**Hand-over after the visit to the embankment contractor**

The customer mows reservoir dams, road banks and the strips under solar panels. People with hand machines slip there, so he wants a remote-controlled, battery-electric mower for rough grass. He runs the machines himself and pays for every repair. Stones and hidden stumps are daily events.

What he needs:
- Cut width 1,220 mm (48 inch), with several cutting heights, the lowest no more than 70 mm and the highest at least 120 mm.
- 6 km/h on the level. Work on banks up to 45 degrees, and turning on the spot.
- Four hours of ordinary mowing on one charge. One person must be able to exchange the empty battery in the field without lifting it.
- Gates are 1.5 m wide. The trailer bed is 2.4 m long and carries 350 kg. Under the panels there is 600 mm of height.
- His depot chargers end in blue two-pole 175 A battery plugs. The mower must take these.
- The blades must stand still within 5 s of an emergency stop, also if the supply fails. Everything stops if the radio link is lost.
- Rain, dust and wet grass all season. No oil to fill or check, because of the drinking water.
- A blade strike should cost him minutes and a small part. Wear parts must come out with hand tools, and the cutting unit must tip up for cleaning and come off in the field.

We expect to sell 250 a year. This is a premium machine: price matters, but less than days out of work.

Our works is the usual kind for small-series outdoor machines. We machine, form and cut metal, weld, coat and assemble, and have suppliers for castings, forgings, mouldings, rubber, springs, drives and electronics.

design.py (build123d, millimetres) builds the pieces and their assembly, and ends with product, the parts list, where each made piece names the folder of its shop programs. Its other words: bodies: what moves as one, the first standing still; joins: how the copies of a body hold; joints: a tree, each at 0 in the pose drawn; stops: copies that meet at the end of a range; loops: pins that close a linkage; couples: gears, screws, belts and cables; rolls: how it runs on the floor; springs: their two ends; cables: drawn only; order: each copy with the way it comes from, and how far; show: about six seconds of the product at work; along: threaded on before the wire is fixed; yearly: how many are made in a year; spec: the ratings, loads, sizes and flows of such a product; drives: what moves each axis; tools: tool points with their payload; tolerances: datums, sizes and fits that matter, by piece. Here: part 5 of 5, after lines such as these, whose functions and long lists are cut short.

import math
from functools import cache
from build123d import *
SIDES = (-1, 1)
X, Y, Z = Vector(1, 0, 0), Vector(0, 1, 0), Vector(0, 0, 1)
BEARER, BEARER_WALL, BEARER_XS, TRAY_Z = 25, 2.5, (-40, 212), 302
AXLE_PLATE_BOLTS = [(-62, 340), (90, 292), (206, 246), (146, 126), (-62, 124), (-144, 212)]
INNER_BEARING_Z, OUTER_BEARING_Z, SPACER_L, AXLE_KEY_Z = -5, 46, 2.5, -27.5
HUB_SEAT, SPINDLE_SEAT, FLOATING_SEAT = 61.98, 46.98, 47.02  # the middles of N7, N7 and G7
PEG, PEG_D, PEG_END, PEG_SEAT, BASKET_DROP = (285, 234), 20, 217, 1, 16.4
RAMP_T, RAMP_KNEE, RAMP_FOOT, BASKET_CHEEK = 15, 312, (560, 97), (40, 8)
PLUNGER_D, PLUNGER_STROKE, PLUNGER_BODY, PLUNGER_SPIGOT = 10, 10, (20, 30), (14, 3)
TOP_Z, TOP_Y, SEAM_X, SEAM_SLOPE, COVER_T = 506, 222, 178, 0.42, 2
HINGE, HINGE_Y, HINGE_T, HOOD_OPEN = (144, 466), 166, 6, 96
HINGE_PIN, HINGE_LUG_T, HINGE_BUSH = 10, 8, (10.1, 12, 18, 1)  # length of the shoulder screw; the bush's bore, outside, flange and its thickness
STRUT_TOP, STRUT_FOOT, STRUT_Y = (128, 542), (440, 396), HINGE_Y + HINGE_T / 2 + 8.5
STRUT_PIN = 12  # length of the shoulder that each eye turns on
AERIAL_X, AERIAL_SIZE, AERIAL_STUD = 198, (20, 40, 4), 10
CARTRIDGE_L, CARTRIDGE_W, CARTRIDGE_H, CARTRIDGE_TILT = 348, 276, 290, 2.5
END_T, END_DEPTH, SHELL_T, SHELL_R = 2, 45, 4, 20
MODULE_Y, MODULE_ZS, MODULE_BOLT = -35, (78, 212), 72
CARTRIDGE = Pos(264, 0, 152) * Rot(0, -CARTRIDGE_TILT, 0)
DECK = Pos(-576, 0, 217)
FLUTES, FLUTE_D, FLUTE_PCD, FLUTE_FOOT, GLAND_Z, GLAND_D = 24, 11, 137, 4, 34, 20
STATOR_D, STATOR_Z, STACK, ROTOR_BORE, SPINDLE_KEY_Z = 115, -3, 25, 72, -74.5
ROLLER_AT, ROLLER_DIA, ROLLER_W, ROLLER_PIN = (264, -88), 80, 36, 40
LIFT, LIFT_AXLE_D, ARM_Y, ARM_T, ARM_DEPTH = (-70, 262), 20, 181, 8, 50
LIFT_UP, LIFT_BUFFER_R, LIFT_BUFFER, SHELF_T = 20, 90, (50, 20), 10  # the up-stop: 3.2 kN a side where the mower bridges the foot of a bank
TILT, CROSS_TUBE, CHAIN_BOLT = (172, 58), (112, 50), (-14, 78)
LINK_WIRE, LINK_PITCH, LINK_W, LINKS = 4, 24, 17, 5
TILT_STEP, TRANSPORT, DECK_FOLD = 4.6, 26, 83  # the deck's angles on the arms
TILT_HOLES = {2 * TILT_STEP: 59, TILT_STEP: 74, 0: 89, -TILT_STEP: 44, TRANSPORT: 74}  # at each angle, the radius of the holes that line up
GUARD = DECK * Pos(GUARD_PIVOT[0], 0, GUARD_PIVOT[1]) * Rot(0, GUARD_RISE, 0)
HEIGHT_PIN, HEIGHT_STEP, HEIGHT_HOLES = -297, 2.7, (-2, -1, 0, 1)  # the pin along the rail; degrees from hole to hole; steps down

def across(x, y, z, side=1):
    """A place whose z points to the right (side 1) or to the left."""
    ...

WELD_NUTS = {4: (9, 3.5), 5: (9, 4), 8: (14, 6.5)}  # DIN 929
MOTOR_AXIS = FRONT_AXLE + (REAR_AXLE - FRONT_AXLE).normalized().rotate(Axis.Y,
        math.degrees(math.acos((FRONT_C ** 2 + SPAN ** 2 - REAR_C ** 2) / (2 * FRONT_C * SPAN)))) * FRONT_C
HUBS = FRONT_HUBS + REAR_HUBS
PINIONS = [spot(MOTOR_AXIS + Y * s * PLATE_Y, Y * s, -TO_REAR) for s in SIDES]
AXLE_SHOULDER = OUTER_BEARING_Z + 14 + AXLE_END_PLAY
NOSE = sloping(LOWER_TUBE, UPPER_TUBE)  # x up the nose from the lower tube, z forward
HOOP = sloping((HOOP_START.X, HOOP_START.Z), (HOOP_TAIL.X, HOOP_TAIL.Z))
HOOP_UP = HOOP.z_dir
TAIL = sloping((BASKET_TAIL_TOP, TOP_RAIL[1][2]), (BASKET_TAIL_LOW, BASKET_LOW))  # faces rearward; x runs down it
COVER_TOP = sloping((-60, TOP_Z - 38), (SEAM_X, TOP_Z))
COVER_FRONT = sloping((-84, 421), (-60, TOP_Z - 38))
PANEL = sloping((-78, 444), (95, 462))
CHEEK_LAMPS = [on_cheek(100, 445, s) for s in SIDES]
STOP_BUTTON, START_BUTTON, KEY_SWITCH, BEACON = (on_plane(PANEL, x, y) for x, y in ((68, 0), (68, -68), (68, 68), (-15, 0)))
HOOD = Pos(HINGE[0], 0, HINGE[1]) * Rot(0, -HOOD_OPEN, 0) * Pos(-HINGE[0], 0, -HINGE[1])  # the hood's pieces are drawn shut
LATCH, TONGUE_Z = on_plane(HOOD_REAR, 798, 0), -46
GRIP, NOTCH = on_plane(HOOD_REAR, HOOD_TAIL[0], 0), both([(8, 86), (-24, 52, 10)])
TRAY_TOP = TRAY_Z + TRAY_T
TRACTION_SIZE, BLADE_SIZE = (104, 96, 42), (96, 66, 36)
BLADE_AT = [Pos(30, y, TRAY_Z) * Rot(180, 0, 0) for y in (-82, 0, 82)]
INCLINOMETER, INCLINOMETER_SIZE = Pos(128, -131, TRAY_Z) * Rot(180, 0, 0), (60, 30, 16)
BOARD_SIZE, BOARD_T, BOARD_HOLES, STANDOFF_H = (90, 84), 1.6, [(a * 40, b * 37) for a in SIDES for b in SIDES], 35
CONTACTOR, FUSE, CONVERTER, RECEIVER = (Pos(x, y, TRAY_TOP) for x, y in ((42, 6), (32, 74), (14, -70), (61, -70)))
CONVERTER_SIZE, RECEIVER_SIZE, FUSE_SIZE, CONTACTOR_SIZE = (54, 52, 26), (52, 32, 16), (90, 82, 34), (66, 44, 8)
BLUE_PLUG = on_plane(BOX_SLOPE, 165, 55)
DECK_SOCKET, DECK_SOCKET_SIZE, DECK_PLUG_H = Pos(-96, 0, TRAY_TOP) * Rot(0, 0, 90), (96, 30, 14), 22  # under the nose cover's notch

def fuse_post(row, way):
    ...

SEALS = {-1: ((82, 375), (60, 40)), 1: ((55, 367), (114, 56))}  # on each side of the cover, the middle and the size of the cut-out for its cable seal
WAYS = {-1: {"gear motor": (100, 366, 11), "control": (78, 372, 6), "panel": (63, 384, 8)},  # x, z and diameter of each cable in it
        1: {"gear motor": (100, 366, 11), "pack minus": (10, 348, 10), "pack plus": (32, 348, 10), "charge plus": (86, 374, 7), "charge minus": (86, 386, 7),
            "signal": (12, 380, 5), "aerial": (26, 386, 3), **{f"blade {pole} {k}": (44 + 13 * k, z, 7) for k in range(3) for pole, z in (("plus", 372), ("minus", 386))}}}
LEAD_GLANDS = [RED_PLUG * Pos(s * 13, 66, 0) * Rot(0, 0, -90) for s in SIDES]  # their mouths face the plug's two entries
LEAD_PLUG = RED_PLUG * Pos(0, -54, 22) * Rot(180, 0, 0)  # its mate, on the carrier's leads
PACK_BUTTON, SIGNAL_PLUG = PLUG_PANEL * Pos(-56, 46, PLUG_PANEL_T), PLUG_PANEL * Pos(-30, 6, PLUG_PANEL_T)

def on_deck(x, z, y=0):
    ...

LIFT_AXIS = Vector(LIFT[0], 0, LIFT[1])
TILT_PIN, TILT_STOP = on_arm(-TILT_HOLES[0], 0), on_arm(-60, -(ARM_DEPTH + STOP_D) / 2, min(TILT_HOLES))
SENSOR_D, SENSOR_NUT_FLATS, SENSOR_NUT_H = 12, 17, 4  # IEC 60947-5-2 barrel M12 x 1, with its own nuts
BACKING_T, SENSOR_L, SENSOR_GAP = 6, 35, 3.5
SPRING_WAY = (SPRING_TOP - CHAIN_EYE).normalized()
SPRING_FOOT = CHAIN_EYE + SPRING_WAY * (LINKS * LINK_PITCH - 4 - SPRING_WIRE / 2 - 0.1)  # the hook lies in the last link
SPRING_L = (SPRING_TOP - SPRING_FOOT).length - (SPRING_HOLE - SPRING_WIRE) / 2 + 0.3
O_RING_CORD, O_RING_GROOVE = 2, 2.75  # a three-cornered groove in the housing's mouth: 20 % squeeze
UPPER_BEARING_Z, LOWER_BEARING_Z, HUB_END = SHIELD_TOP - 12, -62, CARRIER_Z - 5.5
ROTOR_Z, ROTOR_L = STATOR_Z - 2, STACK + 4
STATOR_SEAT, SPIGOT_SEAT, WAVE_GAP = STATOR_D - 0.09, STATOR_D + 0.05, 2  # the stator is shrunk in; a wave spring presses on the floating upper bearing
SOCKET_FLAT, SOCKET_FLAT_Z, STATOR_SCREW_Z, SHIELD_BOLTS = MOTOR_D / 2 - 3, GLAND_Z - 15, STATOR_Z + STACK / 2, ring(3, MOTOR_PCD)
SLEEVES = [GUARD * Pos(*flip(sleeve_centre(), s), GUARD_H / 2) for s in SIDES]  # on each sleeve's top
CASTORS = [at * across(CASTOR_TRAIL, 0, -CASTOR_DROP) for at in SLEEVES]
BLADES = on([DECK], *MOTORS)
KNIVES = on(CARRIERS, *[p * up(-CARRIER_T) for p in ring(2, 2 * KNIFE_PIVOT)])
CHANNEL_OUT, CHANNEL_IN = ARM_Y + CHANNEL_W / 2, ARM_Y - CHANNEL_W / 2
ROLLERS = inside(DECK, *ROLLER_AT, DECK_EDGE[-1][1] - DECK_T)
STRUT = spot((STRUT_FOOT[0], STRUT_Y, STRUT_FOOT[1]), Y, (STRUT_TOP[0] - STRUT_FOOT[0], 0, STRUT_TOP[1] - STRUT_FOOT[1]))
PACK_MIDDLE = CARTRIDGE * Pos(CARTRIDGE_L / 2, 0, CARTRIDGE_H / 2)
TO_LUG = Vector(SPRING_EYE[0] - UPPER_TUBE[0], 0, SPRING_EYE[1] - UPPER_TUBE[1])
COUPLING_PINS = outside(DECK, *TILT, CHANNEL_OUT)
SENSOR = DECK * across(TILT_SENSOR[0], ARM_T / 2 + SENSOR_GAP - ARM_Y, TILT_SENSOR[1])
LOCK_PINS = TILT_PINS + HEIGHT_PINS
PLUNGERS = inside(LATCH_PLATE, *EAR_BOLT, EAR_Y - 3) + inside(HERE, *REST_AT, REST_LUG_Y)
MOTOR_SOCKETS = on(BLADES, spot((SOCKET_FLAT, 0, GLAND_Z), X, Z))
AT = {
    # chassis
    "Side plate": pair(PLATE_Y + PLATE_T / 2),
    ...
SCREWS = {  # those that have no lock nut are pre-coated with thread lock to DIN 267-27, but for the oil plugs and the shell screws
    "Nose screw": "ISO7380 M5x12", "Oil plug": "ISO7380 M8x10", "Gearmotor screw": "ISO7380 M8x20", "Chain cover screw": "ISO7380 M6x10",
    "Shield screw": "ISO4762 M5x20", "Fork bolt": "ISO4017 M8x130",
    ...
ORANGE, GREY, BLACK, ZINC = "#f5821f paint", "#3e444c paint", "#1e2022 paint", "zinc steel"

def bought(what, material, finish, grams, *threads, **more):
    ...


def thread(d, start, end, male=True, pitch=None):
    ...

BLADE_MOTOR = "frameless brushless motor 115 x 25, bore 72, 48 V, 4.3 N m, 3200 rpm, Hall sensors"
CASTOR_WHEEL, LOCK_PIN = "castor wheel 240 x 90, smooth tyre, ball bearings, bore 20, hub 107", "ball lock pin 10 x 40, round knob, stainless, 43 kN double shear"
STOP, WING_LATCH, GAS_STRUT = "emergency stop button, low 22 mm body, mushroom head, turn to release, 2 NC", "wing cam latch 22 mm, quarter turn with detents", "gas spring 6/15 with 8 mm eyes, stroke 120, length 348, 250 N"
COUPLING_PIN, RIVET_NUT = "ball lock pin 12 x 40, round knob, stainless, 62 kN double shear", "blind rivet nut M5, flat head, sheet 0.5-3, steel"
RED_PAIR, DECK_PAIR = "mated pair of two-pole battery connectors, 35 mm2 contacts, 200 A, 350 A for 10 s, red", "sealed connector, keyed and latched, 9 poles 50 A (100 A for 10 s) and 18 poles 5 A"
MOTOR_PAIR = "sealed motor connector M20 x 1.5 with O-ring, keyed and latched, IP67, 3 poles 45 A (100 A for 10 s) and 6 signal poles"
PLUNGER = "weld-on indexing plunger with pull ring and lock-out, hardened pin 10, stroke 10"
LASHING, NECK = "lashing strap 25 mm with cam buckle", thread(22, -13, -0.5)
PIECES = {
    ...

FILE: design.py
    "Deck socket": bought(DECK_PAIR, "PA6", "#3f7fd8 plastic", 90), "Deck plug": bought(DECK_PAIR, "PA6", "#3f7fd8 plastic", 110),
    "Aerial": bought("flat aerial 2.4 GHz for metal panels, IP67, with stud M6 and coaxial lead", "plastic", "black plastic", 15, thread(6, 0, -AERIAL_STUD)),
    "Tilt sensor": bought("inductive proximity switch M12 x 1, quasi-flush, range 8 mm, 12 V, NO", "stainless steel", "stainless steel", 22,
                          thread(SENSOR_D, 0, SENSOR_L - 4, pitch=1)),
    "Sensor nut": bought("thin mounting nut M12 x 1, 17 across flats, 4 high", "steel", ZINC, 4, thread(SENSOR_D, 0, SENSOR_NUT_H, False, 1)),
    "Signal plug": bought("circular connector, 7 poles, with angled plug", "plastic", "black plastic", 45, NECK),
    "Stop button": bought(STOP, "PA6", "#e0c050 plastic", 46, NECK), "Stop button head": bought(STOP, "PA6", "red plastic", 14),
    "Start button": bought("push button 22 mm, 1 NO, lit 12 V", "PA6", "green plastic", 35, NECK),
    "Pack button": bought("push button 22 mm, 1 NO, stainless", "stainless steel", "stainless steel", 35, NECK),
    "Key switch": bought("key switch 22 mm, 1 NO", "PA6", "black plastic", 60, NECK),
    "Beacon": bought("oval amber LED lamp 12 V 3 W", "PC", "#ff9a1a plastic", 80, NECK),
    "Cheek lamp": bought("round white LED marker lamp 12 V 1 W", "PC", "#dfe5ee plastic", 25, NECK),
    **{name: bought(f"weld nut DIN929 M{d}", "mild steel", finish, grams, thread(d, 0, WELD_NUTS[d][1], False))
       for name, d, finish, grams in (("Weld nut", 5, GREY, 2), ("Case nut", 8, ORANGE, 6), ("Bracket nut", 8, ZINC, 6), ("Plug panel nut", 4, ORANGE, 1.5))},
    **{name: bought(RIVET_NUT, "steel", ZINC, 2, thread(5, -6.5, -12, False), set=True) for name in ("Bearer rivet nut", "Strip rivet nut")},
    "Shell insert": bought("knurled insert M5 with a flange, for plastics, 5 long", "brass", "brass", 1.5, thread(5, -1.2, SHELL_T - 0.2, False)),
    "Strip sleeve": bought("spacer sleeve 5.3 x 10 x 9, steel", "steel", ZINC, 4),
    "Strip washer": bought("large washer ISO7093 M5", "steel", ZINC, 1.5), "Flap washer": bought("large washer ISO7093 M6", "steel", ZINC, 2.8),
    "Axle plate washer": {"bought": "ISO7089 M8", "finish": ZINC},
    "Hinge bush": bought("flanged plain bush 10 x 12 x 9, flange 18", "acetal (POM)", "black plastic", 0.6),
    "Notch trim": bought("edge trim for 1.5 mm sheet, with a steel clip core, 180 long", "rubber EPDM", "black rubber", 8),
    "Plunger body": bought(PLUNGER, "mild steel", ORANGE, 55), "Plunger pin": bought(PLUNGER, "stainless steel", "stainless steel", 35),
    "Case plug": bought("hole plug 16, ribbed", "LDPE", "#f5821f plastic", 1.5),
    "Cover spacer": bought("spacer sleeve 5.3 x 8 x 2.8, steel", "steel", ZINC, 0.6),
    "Fork sleeve": bought("spacer sleeve 8.4 x 12 x 108, steel", "steel", ZINC, 49),
    "Wave spring": bought("wave spring for a 47 mm bearing, free height 3.5, 150 N at 2", "spring steel", "blackened steel", 3),
    "Stator screw": {"bought": "ISO4026 M5x12", "finish": ZINC},
    "Motor O-ring": {"bought": f"ORING {STATOR_D}x{O_RING_CORD}", "material": "rubber NBR", "finish": "black rubber"},
    **{name: bought(f"split cable entry seal IP65, {len(WAYS[s])} ways, cut-out {SEALS[s][1][0]} x {SEALS[s][1][1]}, 1.5 mm panel", "rubber EPDM", "black rubber", grams)
       for name, s, grams in (("Left cable seal", -1, 22), ("Right cable seal", 1, 52))},
    "Panel nut": bought("panel nut M22 x 1.5", "PA6", "grey plastic", 4, thread(22, 0, 5, False)),
    "Latch body": bought(WING_LATCH, "zinc", "grey steel", 40, thread(22, -20, -0.5)),
    "Latch wing": bought(WING_LATCH, "zinc", ZINC, 75, thread(5, TONGUE_Z - 2.8, TONGUE_Z + 10, False)),
    "Gas strut tube": bought(GAS_STRUT, "stainless steel", "stainless steel", 90), "Gas strut rod": bought(GAS_STRUT, "steel", "chrome", 40),
    "Hinge screw": bought("shoulder screw ISO7379 10 x 10, M8", "steel", ZINC, 21, thread(8, -HINGE_PIN, -HINGE_PIN - 13)),
    "Strut screw": bought("shoulder screw ISO7379 8 x 12, M6", "steel", ZINC, 11, thread(6, -STRUT_PIN, -STRUT_PIN - 11)),
    "Roller screw": bought("shoulder screw ISO7379 16 x 40, M12", "steel", ZINC, 110, thread(12, -ROLLER_PIN, -ROLLER_PIN - 18)),
    "Baffle spacer": bought("aluminium spacer 6.4 x 12 x 22", "aluminium", "aluminium", 5),
    "Channel spacer": bought("spacer sleeve 8.4 x 24 x 14, steel", "steel", ZINC, 43),
    "Stop sleeve": bought("spacer sleeve 8.4 x 12 x 30, steel", "steel", ZINC, 14),
    "Rail sleeve": bought("spacer sleeve 8.4 x 12 x 25, steel", "steel", ZINC, 11),
    "Pivot sleeve": bought("spacer sleeve 10.3 x 16 x 26, steel", "steel", ZINC, 24),
    "Chain spacer": bought("spacer sleeve 8.4 x 14 x 13, steel", "steel", ZINC, 10),
    "Cell module": bought("lithium-ion battery module 7S, 25.2 V 120 Ah, with thermistors", "aluminium", "#3560a8 plastic", 17500,
                          *[thread(6, (x, s * MODULE_BOLT, 0), (x + way * 16, s * MODULE_BOLT, 0), False) for x, way in ((0, 1), (CARTRIDGE_L - 2 * END_T, -1))
                            for s in SIDES],
                          *[thread(4, (x, 87, 0), (x, 77, 0), False) for x in (70, 240)]),
    "Battery manager": bought("battery management and protection board 14S 200 A, 350 A for 10 s, with fuse, CAN", "aluminium", "black paint", 700),
    "Case band": bought("webbing band 45 mm, endless", "webbing", "#2a2a2c fabric", 60, flexible=True),
    "Tie strap": bought(LASHING, "webbing", "#3a3a38 fabric", 40, flexible=True), "Buckle": bought(LASHING, "zinc", ZINC, 45),
    "Link chain": bought(f"link chain 4 x 24, {LINKS} links, zinc-plated", "mild steel", ZINC, 35),
    "Lock pin": bought(LOCK_PIN, "stainless steel", "stainless steel", 40), "Lock pin knob": bought(LOCK_PIN, "PA6", "black plastic", 14),
    "Lock pin button": bought(LOCK_PIN, "aluminium", "red", 2),
    "Coupling pin": bought(COUPLING_PIN, "stainless steel", "stainless steel", 55), "Coupling pin knob": bought(COUPLING_PIN, "PA6", "black plastic", 14),
    "Coupling pin button": bought(COUPLING_PIN, "aluminium", "red", 2),
    "Tube plug": bought("tube plug 30, ribbed", "LDPE", "black plastic", 5), "Sleeve cap": bought("hole plug 42, ribbed", "LDPE", "#3a3c40 plastic", 7),
    "Frame plug": bought("tube plug 40 x 25, ribbed", "LDPE", "black plastic", 7),
    "Blade motor stator": bought(BLADE_MOTOR, "laminated silicon steel", "steel", 550),
    "Blade motor windings": bought(BLADE_MOTOR, "copper, potted", "copper", 375),
    "Blade motor rotor": bought(BLADE_MOTOR, "steel ring with neodymium magnets", "nickel", 367),
    "Grommet": bought("cable grommet 12 x 16, for 3 mm sheet", "rubber EPDM", "black rubber", 1),
    "Lead gland": bought("swivel elbow cable gland M20 x 1.5 with sealing ring, for cables of 6 to 12", "PA6", "grey plastic", 16, thread(GLAND_D, 0, -9)),
    "Motor socket": bought(MOTOR_PAIR, "PA6", "black plastic", 10, thread(GLAND_D, 0, -9)), "Motor plug": bought(MOTOR_PAIR, "PA6", "black plastic", 22),
    "Shear pin": bought("grooved pin ISO8740 3 x 20, soft steel", "mild steel", "steel", 1.1),
    "Castor rim": bought(CASTOR_WHEEL, "mild steel", ZINC, 1000), "Castor tyre": bought(CASTOR_WHEEL, "rubber", "black rubber", 1100),
}


def copies(*names, of=(1, 1)):
    """All copies of the pieces; of=(k, n) gives the k-th of n equal shares. A name with a number is that copy."""
    k, n = of
    return [copy for name in names for copy in ([name] if name not in AT else [f"{name}-{i + 1}"
            for i in range((k - 1) * len(AT[name]) // n, k * len(AT[name]) // n)])]


def place_of(copy):
    name, _, number = copy.rpartition("-")
    return AT[name][int(number) - 1]


def axis_of(at):
    return Plane(at).z_dir


def listed(vector):
    return [round(v, 4) for v in vector]


def hinge(name, base, at, **more):
    return {"name": name, "type": "hinge", "on": base, "moves": name, "at": listed(at.position), "axis": listed(axis_of(at)), **more}


def pull_pin(name, base, at, way_out):
    return {**hinge(name, base, at), "type": "slide", "range": [0, way_out], "comes_out": True}


def put(names, way=Z, travel=60):
    """One step: the copies come from one way."""
    return [{"put": names, "from": listed(way), "travel": travel}]


def via(names, *moves):
    """One step with several straight moves, from the place outward."""
    return [{"put": names, "path": [listed(move) for move in moves]}]


def each(names, way=Z, travel=60):
    return [step for name in names for step in put([name], way, travel)]


def along(names, travel=40, sense=1):
    """Steps for copies that go in along their own z, one step for each way."""
    ways = {}
    for name in names:
        ways.setdefault(tuple(listed(axis_of(place_of(name)) * sense)), []).append(name)
    return [step for way, batch in ways.items() for step in put(batch, way, travel)]


def driven(*names, of=(1, 1)):
    """Steps for screws and nuts."""
    return [step for name in names for step in along(copies(name, of=of), 5 + int(SCREWS.get(name.rpartition("-")[0] or name, "x20").split("x")[1]))]


def first(name):
    return [{"put": [name]}]


def group(name, steps, way=Z, travel=0, path=None):
    return [{"group": name, "steps": steps}, {"put": ["@" + name],
                                              **({"path": [listed(v) for v in path]} if path else {"from": listed(way), "travel": travel})}]


def laid(name, how):
    return [{"put": [name], "in_place": how}]


def plungers(*numbers):
    return [step for k in numbers for step in via([f"Plunger body-{k}", f"Plunger pin-{k}"], axis_of(PLUNGERS[k - 1]) * 15, X * -40, Z * 200)]


def fits(*seats, shoulders=()):
    """Seats (radius, z, band about the size as drawn) and shoulders (radius, z) that the lathe holds closer than usual."""
    return {"general": "ISO 2768-mK", "features": [{"at": [0, r, z], "size": band} for r, z, band in seats]
            + [{"at": [0, r, z], "place": 0.05} for r, z in shoulders]}


def welds(base, *others):
    return [[base, other, "weld"] for other in copies(*others)]


HANDS = {1: ("left", -1), 2: ("right", 1)}
DECK_UP, GUARD_UP, PACK_UP, PACK_BACK, HOOD_UP = axis_of(DECK), axis_of(GUARD), axis_of(CARTRIDGE), Plane(CARTRIDGE).x_dir, axis_of(HOOD)
DECK_BACK = Plane(DECK).x_dir
BLADE_NAMES = {1: "left blade", 2: "middle blade", 3: "right blade"}
PIN_NAMES = {1: "left tilt pin", 2: "right tilt pin", 3: "left height pin", 4: "right height pin"}
PIN_BASES, LOCK_PARTS = ["deck"] * 2 + ["guard"] * 2, ("Lock pin", "Lock pin knob", "Lock pin button")
PLUNGER_NAMES = {1: "left basket plunger", 2: "right basket plunger", 3: "left rest plunger", 4: "right rest plunger"}
PIN_OUT, LIFT_RANGE = 51, [-11, LIFT_UP]

BODIES = {
    "carrier": ["Side plate-1"],
    "lift": copies("Lift tube", "Lift arm", "Arm boss", "Pivot bush"),
    "deck": copies("Deck top", "Left skirt", "Right skirt", "Front bevel", "Front skirt", "Front flap", "Rear flap", "Left bumper", "Right bumper",
                   "Blade baffle", "Bumper screw", "Bumper nut", "Flap screw", "Flap washer", "Flap nut", "Roller screw", "Roller nut", "Channel web",
                   "Channel cheek", "Grommet", "Cross tube", "Tube plug", "Channel gusset", "Channel spacer", "Channel screw", "Channel nut", "Tube saddle",
                   "Lifting eye", "Saddle screw", "Saddle nut", "Backing strip", "Tilt sensor", "Sensor nut", "Link chain", "Stop sleeve",
                   "Rear guard", "Left roller box", "Right roller box", "Shield screw", "Stator screw", "Wave spring", "Motor socket",
                   "Motor housing", "End shield", "Motor screw", "Motor O-ring", "Blade motor stator", "Blade motor windings",
                   "Spindle bearing 6005 outer ring", "Spindle bearing 6204 outer ring", "Spindle seal", "Motor plug", "Pivot bracket", "Left height bracket",
                   "Right height bracket", "Bracket screw", "Bracket nut", "Pivot sleeve", "Frame bolt", "Frame nut")
    + [copy for name in ("Cross bolt", "Cross nut", "Chain spacer") for copy in copies(name)[:4]],
    "guard": copies("Guard frame", "Castor sleeve", "Sleeve cap", "Front strip", "Corner strip", "Strip rivet nut", "Strip sleeve", "Strip washer",
                    "Strip screw", "Frame plug", "Rail sleeve", "Wear plate", "Wear bolt", "Wear nut", "Castor bush"),
    "hood": copies("Hood top", "Hood skirt", "Hood baffle", "Hinge plate", "Baffle spacer", "Baffle screw", "Baffle nut", "Baffle buffer", "Latch body",
                   "Panel nut-7", "Strut screw-1", "Hinge screw", "Notch trim", "Aerial", "Aerial nut"),
    "basket": copies("Low rail", "Top rail", "Left mesh", "Right mesh", "Basket floor", "Basket post", "Tail plate", "Basket handle", "Cartridge guide",
                     "Basket cheek", "Basket peg", "Spike lug", "Front end plate", "Rear end plate", "End band", "Battery shell", "Seam strip", "End gasket", "Shell screw",
                     "Shell insert", "Cell module", "Module screw", "Battery manager", "Manager screw", "Plug panel", "Panel gasket", "Plug panel screw",
                     "Plug panel nut", "Lead gland", "Red plug", "Lead plug", "Plug screw", "Pack button", "Signal plug", "Panel nut-8", "Panel nut-9",
                     "Case band", "Tie strap", "Buckle"),
    **{name: [f"Plunger pin-{k}"] for k, name in PLUNGER_NAMES.items()},
    "latch": copies("Latch wing", "Latch tongue", "Tongue screw"), "strut tube": ["Gas strut tube-1"], "strut rod": ["Gas strut rod-1"],
    **{name: copies(*LOCK_PARTS, of=(k, 4)) for k, name in PIN_NAMES.items()},
    **{f"{hand} coupling pin": copies("Coupling pin", "Coupling pin knob", "Coupling pin button", of=(k, 2)) for k, (hand, _) in HANDS.items()},
}
JOINTS = [
    # The deck floats on its castors at any setting, with its pins in. Over a dip the arms sink to -17.7, onto the lower nose tube.
    hinge("lift", "carrier", across(*LIFT_AXIS), range=LIFT_RANGE, holds_by="load", after={"deck": TRANSPORT, **{PIN_NAMES[k]: PIN_OUT for k in (1, 2)}}),
    # The cutting height is set by the deck's and the guard's pins together, one hole each; the arms rise as the deck is set higher.
    hinge("deck", "lift", across(*on_deck(*TILT)), range=[min(TILT_HOLES), DECK_FOLD], holds_by=["Lock pin-1", "Lift arm-1"],
          after={"lift": TILT_STEP, **{PIN_NAMES[k]: PIN_OUT for k in (1, 2)}}),
    hinge("guard", "deck", GUARD * across(0, 0, 0), range=[-k * HEIGHT_STEP for k in (HEIGHT_HOLES[-1], HEIGHT_HOLES[0])],
          holds_by=["Lock pin-3", "Left height bracket-1"],
          after={"lift": TILT_STEP, **{PIN_NAMES[k]: PIN_OUT for k in (3, 4)}}),
    hinge("hood", "carrier", across(HINGE[0], 0, HINGE[1]), range=[0, HOOD_OPEN], holds_by=["Gas strut tube-1", "Gas strut rod-1"]),
    hinge("latch", "hood", HOOD * LATCH, range=[-90, 0], holds_by=["Latch body-1", "Latch wing-1"]),
    hinge("strut tube", "carrier", STRUT),
    {"name": "strut rod", "type": "slide", "on": "strut tube", "moves": "strut rod", "at": listed(STRUT.position), "axis": listed(Plane(STRUT).x_dir),
     "range": [-117, 3]},
    hinge("basket", "carrier", across(PEG[0], 0, PEG[1]), range=[0, BASKET_DROP], holds_by=["Plunger pin-1", "Basket post-1"],
          after={PLUNGER_NAMES[k]: PLUNGER_STROKE for k in (1, 2)}),
    *[{**hinge(name, "carrier", PLUNGERS[k - 1]), "type": "slide", "range": [0, PLUNGER_STROKE] if k < 3 else [-PLUNGER_STROKE, 0]} for k, name in PLUNGER_NAMES.items()],
    *[pull_pin(name, PIN_BASES[k - 1], LOCK_PINS[k - 1], PIN_OUT) for k, name in PIN_NAMES.items()],
    # With these, the tilt pins, the springs and the deck plug out, the deck comes off.
    *[pull_pin(f"{hand} coupling pin", "deck", COUPLING_PINS[k - 1], PIN_OUT) for k, (hand, _) in HANDS.items()],
]
COUPLES, DRIVES = [], []
INSERTS = {k: [copy for copy in copies("Shell insert") if ((PACK_MIDDLE.inverse() * place_of(copy)).position.Z > 0) == (k == 1)] for k in (1, 2)}
BRACKETS = ["Pivot bracket-1", "Left height bracket-1", "Pivot bracket-2", "Right height bracket-1"]
JOINS = [
    *welds("Side plate-1", "Nose tube", "Floor pan", "Rear bearer", "Left chain case", "Buffer shelf-1", "Lift block-1"),
    *welds("Side plate-2", "Nose tube", "Floor pan", "Rear bearer", "Right chain case", "Buffer shelf-2", "Lift block-2"),  # MAG
    *welds("Nose tube-1", "Nose plate", "Spring lug", "Cover tab"), *welds("Nose tube-2", "Nose plate", "Rest lug"), *welds("Front bearer-1", "Nose plate"),
    *welds("Arch-1", "Left chain case", "Right chain case", "Hinge lug", "Hoop"),
    *welds("Hoop-1", "Hoop stay", "Hoop gusset", "Hoop tab", "Latch plate", "Strut bracket"),
    *welds("Left chain case-1", "Hoop stay-1"), *welds("Right chain case-1", "Hoop stay-2"),
    *welds("Basket floor-1", "Cartridge guide"), *welds("Low rail-1", "Basket floor", "Basket post", "Basket cheek", "Spike lug", "Left mesh", "Right mesh"),
    *welds("Top rail-1", "Basket post", "Basket cheek", "Left mesh", "Right mesh"),
    *welds("Tail plate-1", "Basket post"), *welds("Basket handle-1", "Basket post"),
    *welds("Front end plate-1", "End band-1"), *welds("Rear end plate-1", "End band-2", "Plug panel nut"), *welds("Top cover-1", "Control panel"),
    *welds("Nose cover-1", "Weld nut"), *welds("Hood top-1", "Hood skirt", "Hinge plate"),  # TIG
    *welds("Lift tube-1", "Lift arm"), *welds("Cross tube-1", "Channel cheek", "Channel gusset"), *welds("Tube saddle-1", "Lifting eye"),
    *welds("Deck top-1", "Left skirt", "Right skirt", "Front bevel", "Blade baffle", "Left roller box", "Right roller box"),
    *welds("Front skirt-1", "Front bevel", "Left skirt", "Right skirt"),
    *[[copy, bracket, "weld"] for k, bracket in enumerate(BRACKETS, 1) for copy in copies("Bracket nut", of=(k, 4))],
    *[[strip_copy, shell, "glue"] for strip_copy in copies("Seam strip") for shell in copies("Battery shell")],  # solvent cement
    ["End gasket-1", "Front end plate-1", "glue"], ["End gasket-2", "Rear end plate-1", "glue"], ["Cover gasket-1", "Tray-1", "glue"],  # self-adhesive
    ["Notch trim-1", "Hood skirt-1", "clamp"],
    *welds("Guard frame-1", "Castor sleeve"),
    *[[copy, "Lift tube-1", "press"] for copy in copies("Pivot bush")], *[[copy, "Cross tube-1", "press"] for copy in copies("Tube plug")],
    *[[copy, "Guard frame-1", "press"] for copy in copies("Frame plug")],
    *[[copy, "Guard frame-1", "stake"] for copy in copies("Strip rivet nut")],
    *[[copy, base, "stake"] for k, base in ((1, "Front bearer-1"), (2, "Rear bearer-1")) for copy in copies("Bearer rivet nut", of=(k, 2))],
    *[[copy, f"Battery shell-{k}", "press"] for k, inserts in INSERTS.items() for copy in inserts],
    ["Tie strap-1", "Battery shell-1", "tie"], *[[copy, "Battery shell-1", "tie"] for copy in copies("Case band")],
]
CHASSIS = (first("Side plate-1") + each(copies("Nose tube", "Floor pan", "Rear bearer"), Y, 30)
           + each(["Nose plate-1", "Front bearer-1", "Nose plate-2", "Side plate-2"], Y, 400) + put(copies("Lift block", "Buffer shelf"), -X, 130)
           + put(copies("Spring lug"), TO_LUG.normalized(), 30) + put(copies("Cover tab"), COVER_FRONT.x_dir, 30) + put(copies("Rest lug"), Vector(-0.2, 0, 1), 30)
           + [step for k, (hand, s) in HANDS.items() for step in
              group(f"{hand} case", first(f"{hand.title()} chain case-1") + along(copies("Case nut", of=(k, 2)), 10) + put([f"Case filler-{k}"], Y * -s, 60), Y * s, 60)
              + put(copies("Access tube", of=(k, 2)), Y * s, 70)]
           + group("arch", first("Arch-1") + put(copies("Hinge lug"), -Z, 30), Z, 100) + put(copies("Hoop stay"), Z)
           + group("hoop", first("Hoop-1") + put(copies("Hoop tab", "Hoop gusset", "Strut bracket"), HOOP_UP) + put(["Latch plate-1"], -HOOP.x_dir), HOOP.x_dir
                   + Z * 0.3, 100))
BASKET = (first("Low rail-1") + put(["Basket floor-1"], Z, 80) + put(copies("Basket post"), -TAIL.x_dir, 30) + put(["Top rail-1"], TAIL.z_dir - TAIL.x_dir, 30)
          + [step for k, (_, s) in HANDS.items() for step in group(f"peg {k}", first(f"Basket cheek-{k}") + put([f"Basket peg-{k}"], Y * s, 10), Y * s, 30)]
          + each(["Tail plate-1", "Basket handle-1"], TAIL.z_dir, 100) + put(copies("Spike lug"), X, 40) + put(["Left mesh-1"], -Y + HOOP.x_dir * 0.01, 80)
          + put(["Right mesh-1"], Y + HOOP.x_dir * 0.01, 80)
          + put(copies("Cartridge guide"), PACK_UP))
LIFT_UNIT = (first("Lift tube-1") + [step for k, (_, s) in HANDS.items()
                                     for step in group(f"arm {k}", first(f"Lift arm-{k}") + put([f"Arm boss-{k}"], Y, 30), Y * s, 80)]
             + along(copies("Pivot bush"), 25, -1) + put(["Lift axle-1"], Y, 460))
ORDER = (CHASSIS + along(copies("Side buffer", "Rear buffer", "Lift buffer", "Bearer rivet nut", "Hinge bush"), 16) + along(copies("Buffer nut"), 14)
         + group("lift", LIFT_UNIT, path=[X * -125, Vector(-20, 0, 12), X * -120]) + put(copies("Lift cap"), -X, 110) + driven("Lift axle screw"))
WHEELS_ON = []

for k, (hand, s) in HANDS.items():
    out, half = Y * s, (k, 2)
    BODIES[f"{hand} pinion"] = [f"{name}-{k}" for name in ("Gearmotor output", "Twin pinion", "Drive washer", "Drive screw")] + copies("Pinion key", of=half)
    JOINTS.append(hinge(f"{hand} pinion", "carrier", across(*PINIONS[k - 1].position)))
    DRIVES.append({"joint": f"{hand} pinion", "by": [f"Gearmotor case-{k}", f"Gearmotor output-{k}"], "rated": 65, "peak": 170, "speed": 1050, "brake": True})
    JOINS += welds(f"{hand.title()} chain case-1", f"Case filler-{k}", *copies("Case nut", "Access tube", of=half))
    JOINS += [*welds(f"Side plate-{k}", *copies("Access tube", of=half)), [f"Buffer shelf-{k}", f"Nose plate-{k}", "weld"],
              [f"Basket ramp-{k}", f"Sprocket cover-{k}", "weld"], [f"Basket peg-{k}", f"Basket cheek-{k}", "weld"],
              [f"{hand.title()} roller box-1", f"{hand.title()} skirt-1", "weld"], [f"Lift cap-{k}", "Lift axle-1", "clamp"],
              [f"Plunger body-{k}", "Latch plate-1", "weld"], [f"Plunger body-{k + 2}", f"Rest lug-{k}", "weld"],
              [f"Case plug-{k}", f"{hand.title()} chain case-1", "press"], [f"Hinge bush-{k}", f"Hinge lug-{k}", "press"]]
    motor = ([{"put": [f"Gearmotor case-{k}", f"Gearmotor output-{k}"]}] + [step for key in copies("Pinion key", of=half) for step in put([key], Plane(place_of(key)).x_dir, 10)]
             + each([f"Twin pinion-{k}", f"Drive washer-{k}", f"Drive screw-{k}"], out, 40))
    ORDER += (group(f"{hand} gearmotor", motor, path=[out * -63, Vector(-108, 0, 0), Z * 460]) + along(copies("Gearmotor screw", of=half), 80)
              + driven("Oil plug", "Case plug", of=half))
    for end, n in (("Rear", k + 2), ("Front", k)):
        wheel, rings = f"{hand} {end.lower()} wheel", lambda size: [f"Hub bearing {size} {race} ring-{n}" for race in ("inner", "outer")]
        BODIES[wheel] = (copies(*[f"{end} {part}" for part in ("axle", "flange", "stud", "wheel nut", "rim", "tyre", "sprocket")], of=half)
                         + [f"Valve-{n}", f"Axle spacer-{n}", *copies("Axle key", of=(n, 4)), f"Drive washer-{n + 2}", f"Drive screw-{n + 2}", rings("6206")[0],
                            rings("6007")[0]])
        JOINTS.append(hinge(wheel, "carrier", across(*HUBS[n - 1].position)))
        COUPLES.append({"follows": wheel, "drive": f"{hand} pinion", "between": [f"{end} sprocket-{k}", f"Twin pinion-{k}"], "belt": f"{end} chain-{k}"})
        JOINS += [[f"{end} flange-{k}", f"{end} axle-{k}", "weld"], [f"Valve-{n}", f"{end} rim-{k}", "snap"],
                  *[[copy, f"Bearing housing-{n}", "press"] for copy in (f"Hub seal-{n}", rings("6206")[1], rings("6007")[1])]]
        shaft = first(f"{end} axle-{k}") + put([f"{end} flange-{k}"], out, 30) + driven(f"{end} stud", of=half)
        hub = (first(f"Bearing housing-{n}") + put(rings("6007"), out, 30) + put([f"Hub seal-{n}"], out, 15) + group(f"{wheel} shaft", shaft, out, 130)
               + put(rings("6206"), -out, 60))
        hub += put([f"{'Axle' if end == 'Front' else 'Rear axle'} plate-{k}"], -out, 60) + driven("Housing screw", of=(n, 4))
        sprocket = (put([f"Axle spacer-{n}"], -out, 100)
                    + [step for key in copies("Axle key", of=(n, 4)) for step in via([key], Plane(place_of(key)).x_dir * 10, out * -100)]
                    + each([f"{end} sprocket-{k}", f"Drive washer-{n + 2}", f"Drive screw-{n + 2}"], -out, 100))
        share = slice(len(AXLE_PLATE_BOLTS)) if end == "Front" else slice(len(AXLE_PLATE_BOLTS), None)
        bolted = [step for name in ("Axle plate washer", "Axle plate screw") for step in along(copies(name, of=half)[share], 25)]
        # Each chain is laid round the pinion through the open front window, and closed at its own hand hole with the hub slid back on its slots.
        if end == "Front":
            ORDER += (group(f"{wheel} hub", hub + sprocket, out, 80) + bolted + laid(f"Front chain-{k}", "threaded") + put([f"Chain cover-{k}"], -out, 15))
        else:
            ORDER += (group(f"{wheel} hub", hub, out, 70) + bolted + sprocket + laid(f"Rear chain-{k}", "threaded")
                      + group(f"{hand} ramp", first(f"Sprocket cover-{k}") + put([f"Basket ramp-{k}"], -out, 15), -out, 15))
        WHEELS_ON += group(wheel, [{"put": [f"{end} rim-{k}", f"{end} tyre-{k}"]}] + along([f"Valve-{n}"], 10), out, 200) + driven(f"{end} wheel nut", of=half)

TRAY = (first("Tray-1") + put(["Cover gasket-1"]) + put(copies("Cover spacer"))
        + along(copies("Traction controller", "Blade controller", "Blade brake", "Inclination sensor", "Contactor", "Fuse box", "Converter", "Radio receiver"))
        + driven(*copies("Unit screw")[:-2]) + along(copies("Standoff")) + put(["Main board-1"]) + driven("Board screw"))
TOP = (first("Top cover-1") + put(["Control panel-1"], Z) + put(["Stop button-1", "Stop button head-1"], PANEL.z_dir)
       + along(copies("Start button", "Key switch", "Beacon", "Cheek lamp"), 50)
       + along(copies("Panel nut")[:6], 50))
HOOD_UNIT = (first("Hood top-1") + put(["Hood skirt-1"], -HOOD_UP, 30) + put(copies("Hinge plate"), -HOOD_UP, 150) + driven("Baffle screw")
             + driven("Aerial", "Aerial nut") + put(["Notch trim-1"], Plane(HOOD * GRIP).x_dir, 40)
             + put(copies("Baffle spacer"), -HOOD_UP)
             + put(["Hood baffle-1"], -HOOD_UP, 20) + driven("Baffle nut", "Baffle buffer") + along(["Latch body-1", "Latch wing-1"], 60)
             + along(["Panel nut-7"])
             + along(["Latch tongue-1"], 10, -1) + driven("Tongue screw"))
PLUG_UNIT = (first("Plug panel-1") + along(copies("Lead gland"), 12) + put(["Red plug-1", "Lead plug-1"], PACK_BACK) + driven("Plug screw") + along(copies("Pack button", "Signal plug"))
             + along(copies("Panel nut")[7:]))
CASE = (first("Battery shell-1") + along(INSERTS[1], 10, -1) + along(copies("Seam strip"), 10)
        + group("lower shell", first("Battery shell-2") + along(INSERTS[2], 10, -1), -PACK_UP, 30))
PACK = (first("Front end plate-1") + put(["End band-1"], PACK_UP, 300) + put(["End gasket-1"], PACK_BACK) + each(copies("Cell module"), PACK_BACK)
        + driven("Module screw", of=(1, 2)) + along(["Battery manager-1"]) + driven("Manager screw") + group("battery case", CASE, PACK_BACK, 360)
        + group("rear end", first("Rear end plate-1") + put(["End band-2"], PACK_UP, 300) + along(copies("Plug panel nut"), 10)
                + put(["End gasket-2"], -PACK_BACK), PACK_BACK, 60)
        + driven("Module screw", of=(2, 2)) + driven("Shell screw") + put(["Panel gasket-1"], PACK_BACK)
        + group("plug panel", PLUG_UNIT, PACK_BACK, 50) + driven("Plug panel screw") + laid("Case band-1", "tied") + laid("Case band-2", "tied"))
BASKET += group("cartridge", PACK, PACK_UP, 420) + laid("Tie strap-1", "tied") + put(["Buckle-1"], PACK_UP)
BASKET_IN = group("basket", BASKET, path=[Vector(2, 0, PEG_SEAT), X * (RAMP_KNEE + 2 - PEG[0]), Vector(RAMP_FOOT[0] - RAMP_KNEE, 0, RAMP_FOOT[1] - PEG[1] + PEG_D / 2), X * 420])
BASKET_IN[1]["turn"] = {"at": [PEG[0], 0, PEG[1]], "axis": [0, 1, 0], "angle": BASKET_DROP}
ORDER += ([step for s, side in zip(SIDES, (slice(0, None, 2), slice(1, None, 2))) for step in via(copies("Sprocket cover screw")[side], Y * s * -40, X * 360)]
          + driven("Chain cover screw")
          + group("tray", TRAY, path=[Z * 52, X * 320, Z * 300]) + driven("Tray screw")
          + via(["Deck socket-1", "Deck plug-1"], Z * 2, X * -150) + driven(*copies("Unit screw")[-2:])
          + group("electronics cover", first("Electronics cover-1") + along(copies("Blue plug", "Left cable seal", "Right cable seal"), 15)
                  + driven("Blue plug screw", "Blue plug nut"), path=[Z * 72, X * 300, Z * 300])
          + driven("Electronics cover screw") + group("nose cover", first("Nose cover-1") + along(copies("Weld nut"), 10), NOSE.z_dir, 80)
          + driven("Nose screw")
          + group("top cover", TOP, path=[Vector(-8, 0, 5), Z * 200]) + driven("Top cover screw") + group("hood", HOOD_UNIT, COVER_TOP.x_dir, 150)
          + along(copies("Hinge screw"), 26) + put(["Gas strut tube-1", "Gas strut rod-1"], Z) + along(copies("Strut screw"), 36) + along(["Strut nut-1"], 10)
          + BASKET_IN + plungers(1, 2))

SHELL = (first("Deck top-1") + each(copies("Front bevel", "Left skirt", "Right skirt", "Front skirt", "Blade baffle", "Left roller box", "Right roller box"), -DECK_UP)
         + put(copies("Backing strip"), -DECK_UP, 160) + put(["Left bumper-1"], -Y) + put(["Right bumper-1"], Y) + driven("Bumper screw", "Bumper nut")
         + put(copies("Deck roller"), DECK_BACK - DECK_UP, 100) + along(copies("Roller screw"), 60) + driven("Roller nut")
         + put(copies("Front flap", "Rear flap"), -DECK_UP) + put(["Rear guard-1"], -DECK_UP) + driven("Flap screw", "Flap washer", "Flap nut"))

for k, name in BLADE_NAMES.items():
    third, rings = (k, 3), lambda size: [f"Spindle bearing {size} {race} ring-{k}" for race in ("inner", "outer")]
    BODIES[name] = copies("Spindle", "Rotor hub", "Blade motor rotor", "Spindle bearing 6005 inner ring", "Spindle bearing 6204 inner ring", "Spindle key",
                          "Blade hub", "Shear pin", "Blade carrier", "Blade washer", "Blade screw", "Knife bush", "Knife bolt", "Knife nut", of=third)
    JOINTS.append(hinge(name, "deck", BLADES[k - 1]))
    # The brake is the short-circuit unit: it needs no supply, and stops the 0.025 kg m2 of a rotor from 3,200 rpm in under 4 s. It doesn't hold at rest.
    DRIVES.append({"joint": name, "by": [f"Blade motor stator-{k}", f"Blade motor rotor-{k}"], "rated": 4.3, "peak": 12, "speed": 19200, "brake": True})
    for n in (2 * k - 1, 2 * k):
        BODIES[f"knife {n}"] = [f"Knife-{n}"]
        JOINTS.append(hinge(f"knife {n}", name, KNIVES[n - 1], holds_by="load"))
        JOINS.append([f"Shear pin-{n}", f"Blade hub-{k}", "press"])
    JOINS += [[f"Blade motor stator-{k}", f"Motor housing-{k}", "press"], [f"Blade motor rotor-{k}", f"Rotor hub-{k}", "glue"],
              [f"Rotor hub-{k}", f"Spindle-{k}", "press"],
              [rings("6005")[0], f"Spindle-{k}", "press"], *[[copy, f"End shield-{k}", "press"]
                      for copy in (f"Spindle seal-{k}", rings("6204")[1])]]
    rotor = first(f"Spindle-{k}") + each([f"Rotor hub-{k}", f"Blade motor rotor-{k}"], DECK_UP, 40)
    stator = first(f"Motor housing-{k}") + put([f"Blade motor stator-{k}", f"Blade motor windings-{k}"], -DECK_UP) + along([f"Stator screw-{k}", f"Motor socket-{k}"], 15)
    motor = (first(f"End shield-{k}") + put([f"Wave spring-{k}"], DECK_UP, 20) + put(rings("6005"), DECK_UP, 20) + group(f"{name} rotor", rotor, DECK_UP, 110) + put(rings("6204"), -DECK_UP)
             + via([f"Spindle key-{k}"], Plane(BLADES[k - 1]).x_dir * 4, DECK_UP * -50) + put([f"Spindle seal-{k}"], -DECK_UP)
             + put([f"Motor O-ring-{k}"], DECK_UP) + group(f"{name} stator", stator, DECK_UP, 60) + driven("Shield screw", of=third))
    carrier = (first(f"Blade carrier-{k}") + put(copies("Knife", of=third), -DECK_UP) + put(copies("Knife bush", of=third), -DECK_UP)
               + driven("Knife bolt", "Knife nut", of=third))
    SHELL += (group(f"{name} motor", motor, -DECK_UP, 200) + driven("Motor screw", of=third) + along([f"Motor plug-{k}"], 15)
              + group(f"{name} hub", first(f"Blade hub-{k}") + put(copies("Shear pin", of=third), -DECK_UP, 25), -DECK_UP, 60)
              + group(f"{name} carrier", carrier, -DECK_UP, 60) + put([f"Blade washer-{k}"], -DECK_UP) + driven("Blade screw", of=third))

FRAME = first("Guard frame-1") + put(copies("Castor sleeve"), GUARD_UP) + along(copies("Castor bush"), 50, -1)
for k, (hand, s) in HANDS.items():
    half = (k, 2)
    BODIES[f"{hand} castor"] = copies("Kingpin", "Fork crown", "Fork leg", "Kingpin washer", "Kingpin screw", "Castor axle", "Castor bolt", "Castor nut",
                                      "Fork sleeve", "Fork bolt", "Fork nut", of=half)
    BODIES[f"{hand} castor wheel"] = copies("Castor rim", "Castor tyre", of=half)
    BODIES[f"{hand} roller"] = [f"Deck roller-{k}"]
    JOINTS += [hinge(f"{hand} castor", "guard", SLEEVES[k - 1], holds_by="load"), hinge(f"{hand} castor wheel", f"{hand} castor", CASTORS[k - 1]),
               hinge(f"{hand} roller", "deck", ROLLERS[k - 1])]
    JOINS += [*welds(f"Fork crown-{k}", *copies("Kingpin", "Fork leg", of=half)), [f"Arm boss-{k}", f"Lift arm-{k}", "weld"],
              *welds(f"Channel web-{k}", *copies("Channel cheek", of=half)), [f"Channel gusset-{k}", f"Channel cheek-{k + 1}", "weld"],
              [f"Sleeve cap-{k}", f"Castor sleeve-{k}", "press"],
              *[[copy, f"Castor sleeve-{k}", "press"] for copy in copies("Castor bush", of=half)]]
    wheel = [{"put": [f"Castor rim-{k}", f"Castor tyre-{k}"]}] + put([f"Castor axle-{k}"], Y, 100)
    castor = (first(f"Fork crown-{k}") + put([f"Kingpin-{k}"], -GUARD_UP, 60) + put(copies("Fork leg", of=half), -GUARD_UP, 20)
              + put([f"Fork sleeve-{k}"], GUARD_UP, 30) + group(f"{hand} castor wheel", wheel, -GUARD_UP, 200)
              + driven("Castor bolt", "Castor nut", "Fork bolt", "Fork nut", of=half))
    FRAME += group(f"{hand} castor", castor, -GUARD_UP, 80) + put([f"Kingpin washer-{k}"], GUARD_UP, 30) + driven("Kingpin screw",
            of=half) + put([f"Sleeve cap-{k}"], GUARD_UP, 20)
FRAME += driven("Strip rivet nut") + along(copies("Rail sleeve", "Pivot sleeve"),
                                           30) + along(copies("Front strip", "Corner strip", "Frame plug", "Wear plate")) + driven("Strip sleeve",
                                                   "Strip washer", "Strip screw", "Wear bolt", "Wear nut")
YOKE = first("Cross tube-1")
for k, (hand, s) in HANDS.items():
    YOKE += group(f"{hand} channel", first(f"Channel web-{k}") + put(copies("Channel cheek", of=(k, 2)), DECK_UP, 20), Y * s, 60)
YOKE += put(copies("Channel gusset"), DECK_UP) + along(copies("Tube plug", "Grommet"), 15) + along(["Tilt sensor-1"], 20) + along(copies("Sensor nut"), 25)
BRACKET_UNITS = [first(bracket) + put(copies("Bracket nut", of=(k, 4)), DECK_UP, 20) for k, bracket in enumerate(BRACKETS, 1)]
SHELL += (put(copies("Channel spacer"), DECK_UP) + group("left pivot", BRACKET_UNITS[0], DECK_UP, 30) + group("right pivot", BRACKET_UNITS[2], DECK_UP, 30)
          + group("yoke", YOKE, DECK_UP, 100) + driven("Channel screw", "Channel nut")
          + group("saddle", first("Tube saddle-1") + put(["Lifting eye-1"], DECK_UP), DECK_UP, 80) + driven("Saddle screw", "Saddle nut")
          + group("guard frame", FRAME, DECK_UP, 400) + group("left height", BRACKET_UNITS[1], Y, 90) + group("right height", BRACKET_UNITS[3], -Y, 90)
          + driven("Bracket screw", "Frame bolt", "Frame nut") + [step for k in (3, 4) for step in along(copies(*LOCK_PARTS, of=(k, 4)), PIN_OUT)]
          + put(copies("Link chain"), DECK_UP) + put(copies("Chain spacer")[:4] + copies("Stop sleeve"), DECK_UP, 90)
          + along(copies("Cross bolt")[:4], 55) + along(copies("Cross nut")[:4], 25))
ORDER += (put(copies("Spring link"), Z) + put(copies("Chain spacer")[4:], Z) + along(copies("Cross bolt")[4:], 55) + along(copies("Cross nut")[4:], 25)
          + plungers(3, 4) + group("deck", SHELL, path=[Z * -30, X * -400])
          + [step for k in (1, 2) for step in along(copies("Coupling pin", "Coupling pin knob", "Coupling pin button", of=(k, 2)), PIN_OUT)]
          + [step for k in (1, 2) for step in along(copies(*LOCK_PARTS, of=(k, 4)), PIN_OUT)]
          + put(copies("Lift spring"), Z) + WHEELS_ON)


def cable(d, finish, *corners, bodies=("carrier",)):
    """A cable along straight runs with bends of three diameters and more. The last body named carries all further corners."""
    points, through = [Vector(p) for p in corners], []
    ways = [(b - a).normalized() for a, b in zip(points, points[1:])]
    for k, p in enumerate(points):
        body, before, after = bodies[min(k, len(bodies) - 1)], ways[max(k - 1, 0)], ways[min(k, len(ways) - 1)]
        back = 3.2 * d * math.tan(math.radians(before.get_angle(after) / 2))
        through += [[body, listed(p - before * back), listed(before)], [body, listed(p + after * back), listed(after)]][:1 + (back > 0.5)]
    return {"d": d, "finish": finish, "through": through}


def seen(at, *points):
    return [(at * Pos(*p)).position for p in points]


RED_LEAD, BLACK_LEAD, WIRE = "#b02020 rubber", "black rubber", "#55585c rubber"
POST_X, POST_Z, SOCKET_Y, SOCKET_Z = 166, TRAY_TOP + 42, -38, TRAY_TOP + STANDOFF_H + 10
UNDER_TRAY, PLUG_X, PLUG_TOP = TRAY_Z - BLADE_SIZE[2], DECK_SOCKET.position.X, TRAY_TOP + DECK_SOCKET_SIZE[2] + DECK_PLUG_H
LOOM_D, LOOM = 34, [(PLUG_X, 372), (-144, 400), (-340, 365), (-398, 268)]
BRANCHES = [[(160, -76, 9), (60, -118, 20), (0, -118, GLAND_Z)], [(148, -44, 13), (30, -52, 9), (-45, -91, GLAND_Z)],
            [(160, 76, 9), (60, 118, 20), (0, 118, GLAND_Z)]]


def fused(row, way):
    """A lug on a post of the fuse box."""
    return seen(FUSE, (*fuse_post(row, way), FUSE_SIZE[2] + 4))[0]


def entry(side, name, outer, inner):
    """The straight run of a cable through a seal of the electronics cover, from outside to inside."""
    x, z, _ = WAYS[side][name]
    return [(x, side * outer, z), (x, side * inner, z)]


def blade_cables(k):
    """From the fuse box to the controller, from there to the brake and to the deck socket, and from the deck plug to the motor's plug."""
    y, start = (k - 1) * 11.2, BLADE_AT[k].position.Y
    feeds = [cable(7, finish, fused(row, k), *entry(1, f"blade {pole} {k}", out, 90)[::-1], (WAYS[1][f"blade {pole} {k}"][0], out, low), (58, start + side, low),
                   (58, start + side, UNDER_TRAY)) for finish, pole, row, out, low, side in ((RED_LEAD, "plus", 1, 149, 240, 24), (BLACK_LEAD, "minus", -1, 158, 231, 12))]
    return [*feeds, *[cable(d, finish, (58, start + side, UNDER_TRAY - 2), (84, start + side, UNDER_TRAY - 9), (110, start + side, UNDER_TRAY - 2))
                      for d, finish, side in ((8, BLACK_LEAD, -12), (4, WIRE, -24))],
            cable(11, BLACK_LEAD, (58, start, UNDER_TRAY), (58, start, 226), (PLUG_X, y, 226), (PLUG_X, y, TRAY_TOP)),
            cable(11, BLACK_LEAD, (PLUG_X, y, PLUG_TOP), *[(x, y, z) for x, z in LOOM], *seen(DECK, *BRANCHES[k]), *seen(MOTOR_SOCKETS[k], (0.1, 0, 20)),
                  bodies=["carrier"] * 3 + ["deck"])]


PANEL_SPLICE = (WAYS[-1]["panel"][0], -110, 437)


def board_wire(x, *run):
    return cable(4, WIRE, (x, SOCKET_Y, SOCKET_Z), (x, SOCKET_Y, run[0][2]), *run)


# Rails. Pack: two 7S modules in series, 50.4 V (58.8 V full, 42 V empty). All drives at their ratings draw 157 A, 188 A on an empty pack, and at their
#   peaks 310 A for 10 s. Battery manager, red plug and main fuse carry 200 A, and 350 A for 10 s, the contactor 250 A; their leads are 35 mm2 (10 mm).
#   Each load has its own fuse in the fuse box, its own 10 mm2 lead (7 mm) and its own return to the minus bar:
#   behind the contactor 60 A for each traction controller and 50 A for each blade controller; ahead of it 60 A for the blue charging plug and 5 A for the converter.
#   12 V, 5 A: the converter. 3.3 V, 0.1 A: the regulator on the main board.
# Gear motors: each on its traction controller, 80 A peak, by one 11 mm hybrid cable with three phases, the Hall encoder and the brake coil.
# Blade motors, 0.128 N m/A: each on its blade controller, 34 A rated and 94 A peak in the phases (50 A at most from the pack), by one 11 mm hybrid cable
#   with three phases and the Hall sensors, through the deck plug, the loom and the motor's own plug.
# Blade brakes: each lies across its motor's phases. Its relay is held open by the contactor coil's 12 V; without that it closes on the resistors (44 A, 1.4 kJ).
# Tilt sensor: through the deck plug to the blade controllers' enable input; the blades stay off when the deck is tilted up on its arms or unplugged.
#   While it floats over the ground they run.
# Main board: radio receiver with its aerial, key switch, start button, beacon, lamps; CAN to the five controllers, the battery manager and the inclination sensor.
#   It drops the contactor and the brake relays when the radio is lost or the mower leans past 55 degrees.
# Stop button: its contacts lie in the 12 V feed of the contactor and the brake relays, so it cuts all drives, and the wheels' and the blades' brakes close.
CABLES = [
    # in the cartridge
    *[cable(10, finish, *seen(CARTRIDGE, *run), bodies=["basket"]) for finish, run in (
        (RED_LEAD, [(294, -88, 142), (330, -80, 142), (330, -80, 277), (294, -88, 277)]),
        (RED_LEAD, [(30, 37, 277), (30, 100, 277), (160, 118, 247), (227, 118, 247), (227, 82, 247)]),
        (BLACK_LEAD, [(30, 37, 142), (30, 118, 142), (227, 118, 177), (227, 82, 177)]))],
    *[run for finish, z, gland in ((BLACK_LEAD, 200, LEAD_GLANDS[0]), (RED_LEAD, 224, LEAD_GLANDS[1])) for run in (
        cable(10, finish, *seen(CARTRIDGE, (227, 82, z), (227, 122, z), (315, 122, gland.position.Z)), *seen(CARTRIDGE * gland, (0, 0, -38), (0, 0, 6)), bodies=["basket"]),
        cable(10, finish, *seen(CARTRIDGE * gland, (0, 0, 11), (26, 0, 11)), bodies=["basket"]))],
    *[cable(4, WIRE, *seen(CARTRIDGE, (237, 62, z), (314, 62, z + 14)), *seen(CARTRIDGE * at, (0, 0, -39), (0, 0, -behind)), bodies=["basket"])
      for at, behind, z in ((SIGNAL_PLUG, 18, 240), (PACK_BUTTON, 26, 247))],
    # from the cartridge and the charging plug to the fuse box
    *[cable(10, finish, *seen(CARTRIDGE * LEAD_PLUG, (u, 40, 11), (u, 72, 11), (u, 72, 66), (u, 33, 130)), *entry(1, name, out, 104), bodies=["basket"] * 4 + ["carrier"])
      for finish, u, name, out in ((RED_LEAD, 13, "pack plus", 174), (BLACK_LEAD, -13, "pack minus", 188))],
    cable(5, BLACK_LEAD, *seen(CARTRIDGE * SIGNAL_PLUG, (34, 0, 30), (168, 0, 30), (168, 8, -60)), *entry(1, "signal", 176, 0), (66, SOCKET_Y, 380), (66, SOCKET_Y, SOCKET_Z),
          bodies=["basket"] * 3 + ["carrier"]),
    *[cable(7, finish, *seen(BLUE_PLUG, (u, 40, 11), (u, 92, 11)), *entry(1, name, 147, 88), fused(row, 3))
      for finish, u, name, row in ((RED_LEAD, 13, "charge plus", 1), (BLACK_LEAD, -13, "charge minus", -1))],
    # power
    cable(10, RED_LEAD, fused(0, 2.5), (46, 46, 378), (54, 6, 375)),
    cable(10, RED_LEAD, (30, 6, 375), (31, 33, 374), fused(0, 0.5)),
    *[cable(7, finish, fused(row, way), (72, 100, high), (124, s * y + 14, high), (POST_X, s * y, POST_Z + 3))
      for s, way in ((-1, 4), (1, 5)) for finish, row, y, high in ((RED_LEAD, 1, 18, 357 + s * 4), (BLACK_LEAD, -1, 36, 384 + s * 4))],
    *[cable(11, BLACK_LEAD, (POST_X, s * 72, POST_Z + 5), *entry(s, "gear motor", 208, 72)[::-1], (MOTOR_AXIS.X - 9, s * 208, 262), (MOTOR_AXIS.X - 9, s * 125, 244))
      for s in SIDES],
    *[run for k in range(3) for run in blade_cables(k)],
    cable(LOOM_D, "black plastic", (-106, 0, 378), *[(x, 0, z) for x, z in LOOM[1:]], bodies=["carrier", "carrier", "deck"]),  # spiral wrap
    # control
    *[cable(4, finish, fused(row, way), (x, 30, 350), (x, -4, 322), (x, -44, 322)) for finish, row, way, x in ((RED_LEAD, 0, 2.5, 12), (BLACK_LEAD, -1, 0, 6))],
    cable(3, BLACK_LEAD, *seen(HOOD, (AERIAL_X, 2, TOP_Z - AERIAL_STUD - 1), (AERIAL_X, 152, TOP_Z - AERIAL_STUD - 1), (216, 152, 462), (196, 152, 416), (146, 142, 420),
                               (HINGE[0], 142, HINGE[1] - 14)), *entry(1, "aerial", 146, -24), (56, -24, 386), (56, -24, 316), (56, -44, 316), bodies=["hood"] * 6 + ["carrier"]),
    cable(4, WIRE, (30, -22, UNDER_TRAY + 6), (30, -22, 238), (PLUG_X, -22, 238), (PLUG_X, -22, TRAY_TOP)),
    cable(4, WIRE, (PLUG_X, -22, PLUG_TOP), *[(x, -20, z) for x, z in LOOM[:3]], *seen(SENSOR, (0, 0, 80), (0, 0, SENSOR_L)), bodies=["carrier"] * 3
          + ["deck"]),
    board_wire(-2, (-2, -10, 368), (-2, -10, 322), (-2, -44, 322)),
    board_wire(8, (66, -14, 368), (66, -14, 318), (66, -44, 318)),
    board_wire(50, (48, -15, 368), (46, -15, 352)),
    *[board_wire(x, (110, y, 368), (110, y, POST_Z - 6)) for x, y in ((58, -13), (62, 13))],
    # CAN, 12 V and the brake relays' coils to the units under the tray
    cable(6, WIRE, (70, SOCKET_Y, SOCKET_Z), (70, SOCKET_Y, 372), *entry(-1, "control", 150, 90)[::-1], (84, -150, 252), (84, 50, 252)),
    cable(4, WIRE, *seen(INCLINOMETER, (-44, 0, 48), (-24, 0, 30), (-10, 0, INCLINOMETER_SIZE[2]))),
    cable(8, WIRE, PANEL_SPLICE, (PANEL_SPLICE[0], -152, PANEL_SPLICE[2]), *entry(-1, "panel", 152, 80), (24, SOCKET_Y - 7, 384), (24, SOCKET_Y - 7, SOCKET_Z)),
    *[cable(4, WIRE, seen(at, start)[0], (x, y, 422), PANEL_SPLICE) for at, start, x, y in (
        (BEACON, (10, 0, -15), 20, -30), (CHEEK_LAMPS[1], (0, 0, -16), 36, 100), (KEY_SWITCH, (-10, 0, -24), 32, 20), (STOP_BUTTON, (-10, 0, -28), 36, -30))],
    *[cable(4, WIRE, seen(at, start)[0], PANEL_SPLICE) for at, start in ((CHEEK_LAMPS[0], (0, 0, -16)), (START_BUTTON, (0, -10, -24)))],
    # the lanyards of the tilt pins and the coupling pins
    *[cable(2, "steel", *seen(DECK, (CHAIN_BOLT[0], s * (CHANNEL_OUT + 6), CHAIN_BOLT[1]), (60, s * (CHANNEL_OUT + 20), 50), (130, s * (CHANNEL_OUT + 16), 34),
                              (TILT[0] - 8, s * (CHANNEL_OUT + 5), TILT[1])),
            bodies=["deck"] * 3 + [f"{hand} coupling pin"]) for hand, s in HANDS.values()],
    *[cable(2, "steel", *seen(DECK, (CHAIN_BOLT[0], s * (CHANNEL_OUT + 6), CHAIN_BOLT[1]), (70, s * (CHANNEL_OUT + 30), 74), (170, s * (CHANNEL_OUT + 24), 14),
                              (TILT_PIN[0] - 8, s * (CHANNEL_OUT + 5), TILT_PIN[1])),
            bodies=["deck"] * 3 + [PIN_NAMES[k]]) for k, (_, s) in HANDS.items()],
]

product = {
    "name": "Remote-controlled electric lawn mower robot with a 48-inch front deck",
    "yearly": 250,
    "pieces": PIECES, "bodies": BODIES, "joins": JOINS, "joints": JOINTS, "couples": COUPLES, "drives": DRIVES, "order": ORDER, "cables": CABLES,
    "loops": [{"between": ["strut rod", "hood"], "at": [STRUT_TOP[0], STRUT_Y, STRUT_TOP[1]], "axis": [0, 1, 0]}],
    "stops": [{"joint": "hood", "at": 0, "between": ["Hinge plate-1", "Arch-1"]},
              {"joint": "hood", "at": HOOD_OPEN, "between": ["Hood skirt-1", "Rear buffer-1"]},
              {"joint": "lift", "at": LIFT_RANGE[1], "between": ["Lift arm-1", "Lift buffer-1"]},
              {"joint": "deck", "at": min(TILT_HOLES), "between": ["Stop sleeve-1", "Lift arm-1"]},
              {"joint": "deck", "at": DECK_FOLD, "between": ["Channel web-1", "Lift arm-1"]}],
    "springs": [{"copy": f"Lift spring-{k}", "from": ["deck", listed(SPRING_FOOT + Y * s * ARM_Y)],
                 "to": ["carrier", listed(SPRING_FOOT + SPRING_WAY * SPRING_L + Y * s * ARM_Y)]} for k, (_, s) in HANDS.items()],
    "rolls": {"along": [-1, 0, 0], "wheels": [[f"{hand} {end.lower()} wheel", f"{end} tyre-{k}"] for k, (hand, _) in HANDS.items()
                                              for end in ("Front", "Rear", "Castor")], "driven_by": "left front wheel"},
    # No payload is rated: the deck itself is the tool.
    "tools": [{"on": "Deck top-1", "at": listed(on_deck(0, 0)), "payload_kg": 0}],
    "show": [{"move": {"hood": HOOD_OPEN}, "seconds": 1.1}, {"move": {"latch": -90}, "seconds": 0.3},
             {"move": {"left pinion": -600, "right pinion": -600, **{name: -2160 for name in BLADE_NAMES.values()}}, "seconds": 2.5, "steady": True},
             {"move": {"lift": 16}, "seconds": 0.8}, {"move": {"lift": 0, "latch": 0}, "seconds": 0.6}, {"move": {"hood": 0}, "seconds": 0.9}],
    "tolerances": {"Rotor hub": fits((11, ROTOR_Z + 10, "H6")),
                   "Spindle": fits((11.02, ROTOR_Z + 10, "js6"), (12.505, UPPER_BEARING_Z + 6, "js6"), (10, LOWER_BEARING_Z + 7, "js6")),
                   "End shield": fits((FLOATING_SEAT / 2, UPPER_BEARING_Z + 6, "JS7"), (SPINDLE_SEAT / 2, LOWER_BEARING_Z + 6, "JS7")),
                   "Motor housing": fits((STATOR_SEAT / 2, STATOR_SCREW_Z, "JS7")),
                   "Bearing housing": fits(*[(HUB_SEAT / 2, z + 7, "JS7") for z in (INNER_BEARING_Z, OUTER_BEARING_Z)],
                                           shoulders=[(29.5, INNER_BEARING_Z + 16), (29.5, OUTER_BEARING_Z)]),
                   **{name: fits((15, INNER_BEARING_Z + 8, "js6"), (17.5, OUTER_BEARING_Z + 7, "js6"), shoulders=[(16, INNER_BEARING_Z + 16), (18.5, AXLE_SHOULDER)])
                      for name in ("Front axle", "Rear axle")}},
    "spec": {"size": [2010, 1280, None], "grams": 300000, "volts": 50.4, "watts": 1400, "run_hours": 4, "use": "vehicle, outdoor"},
}
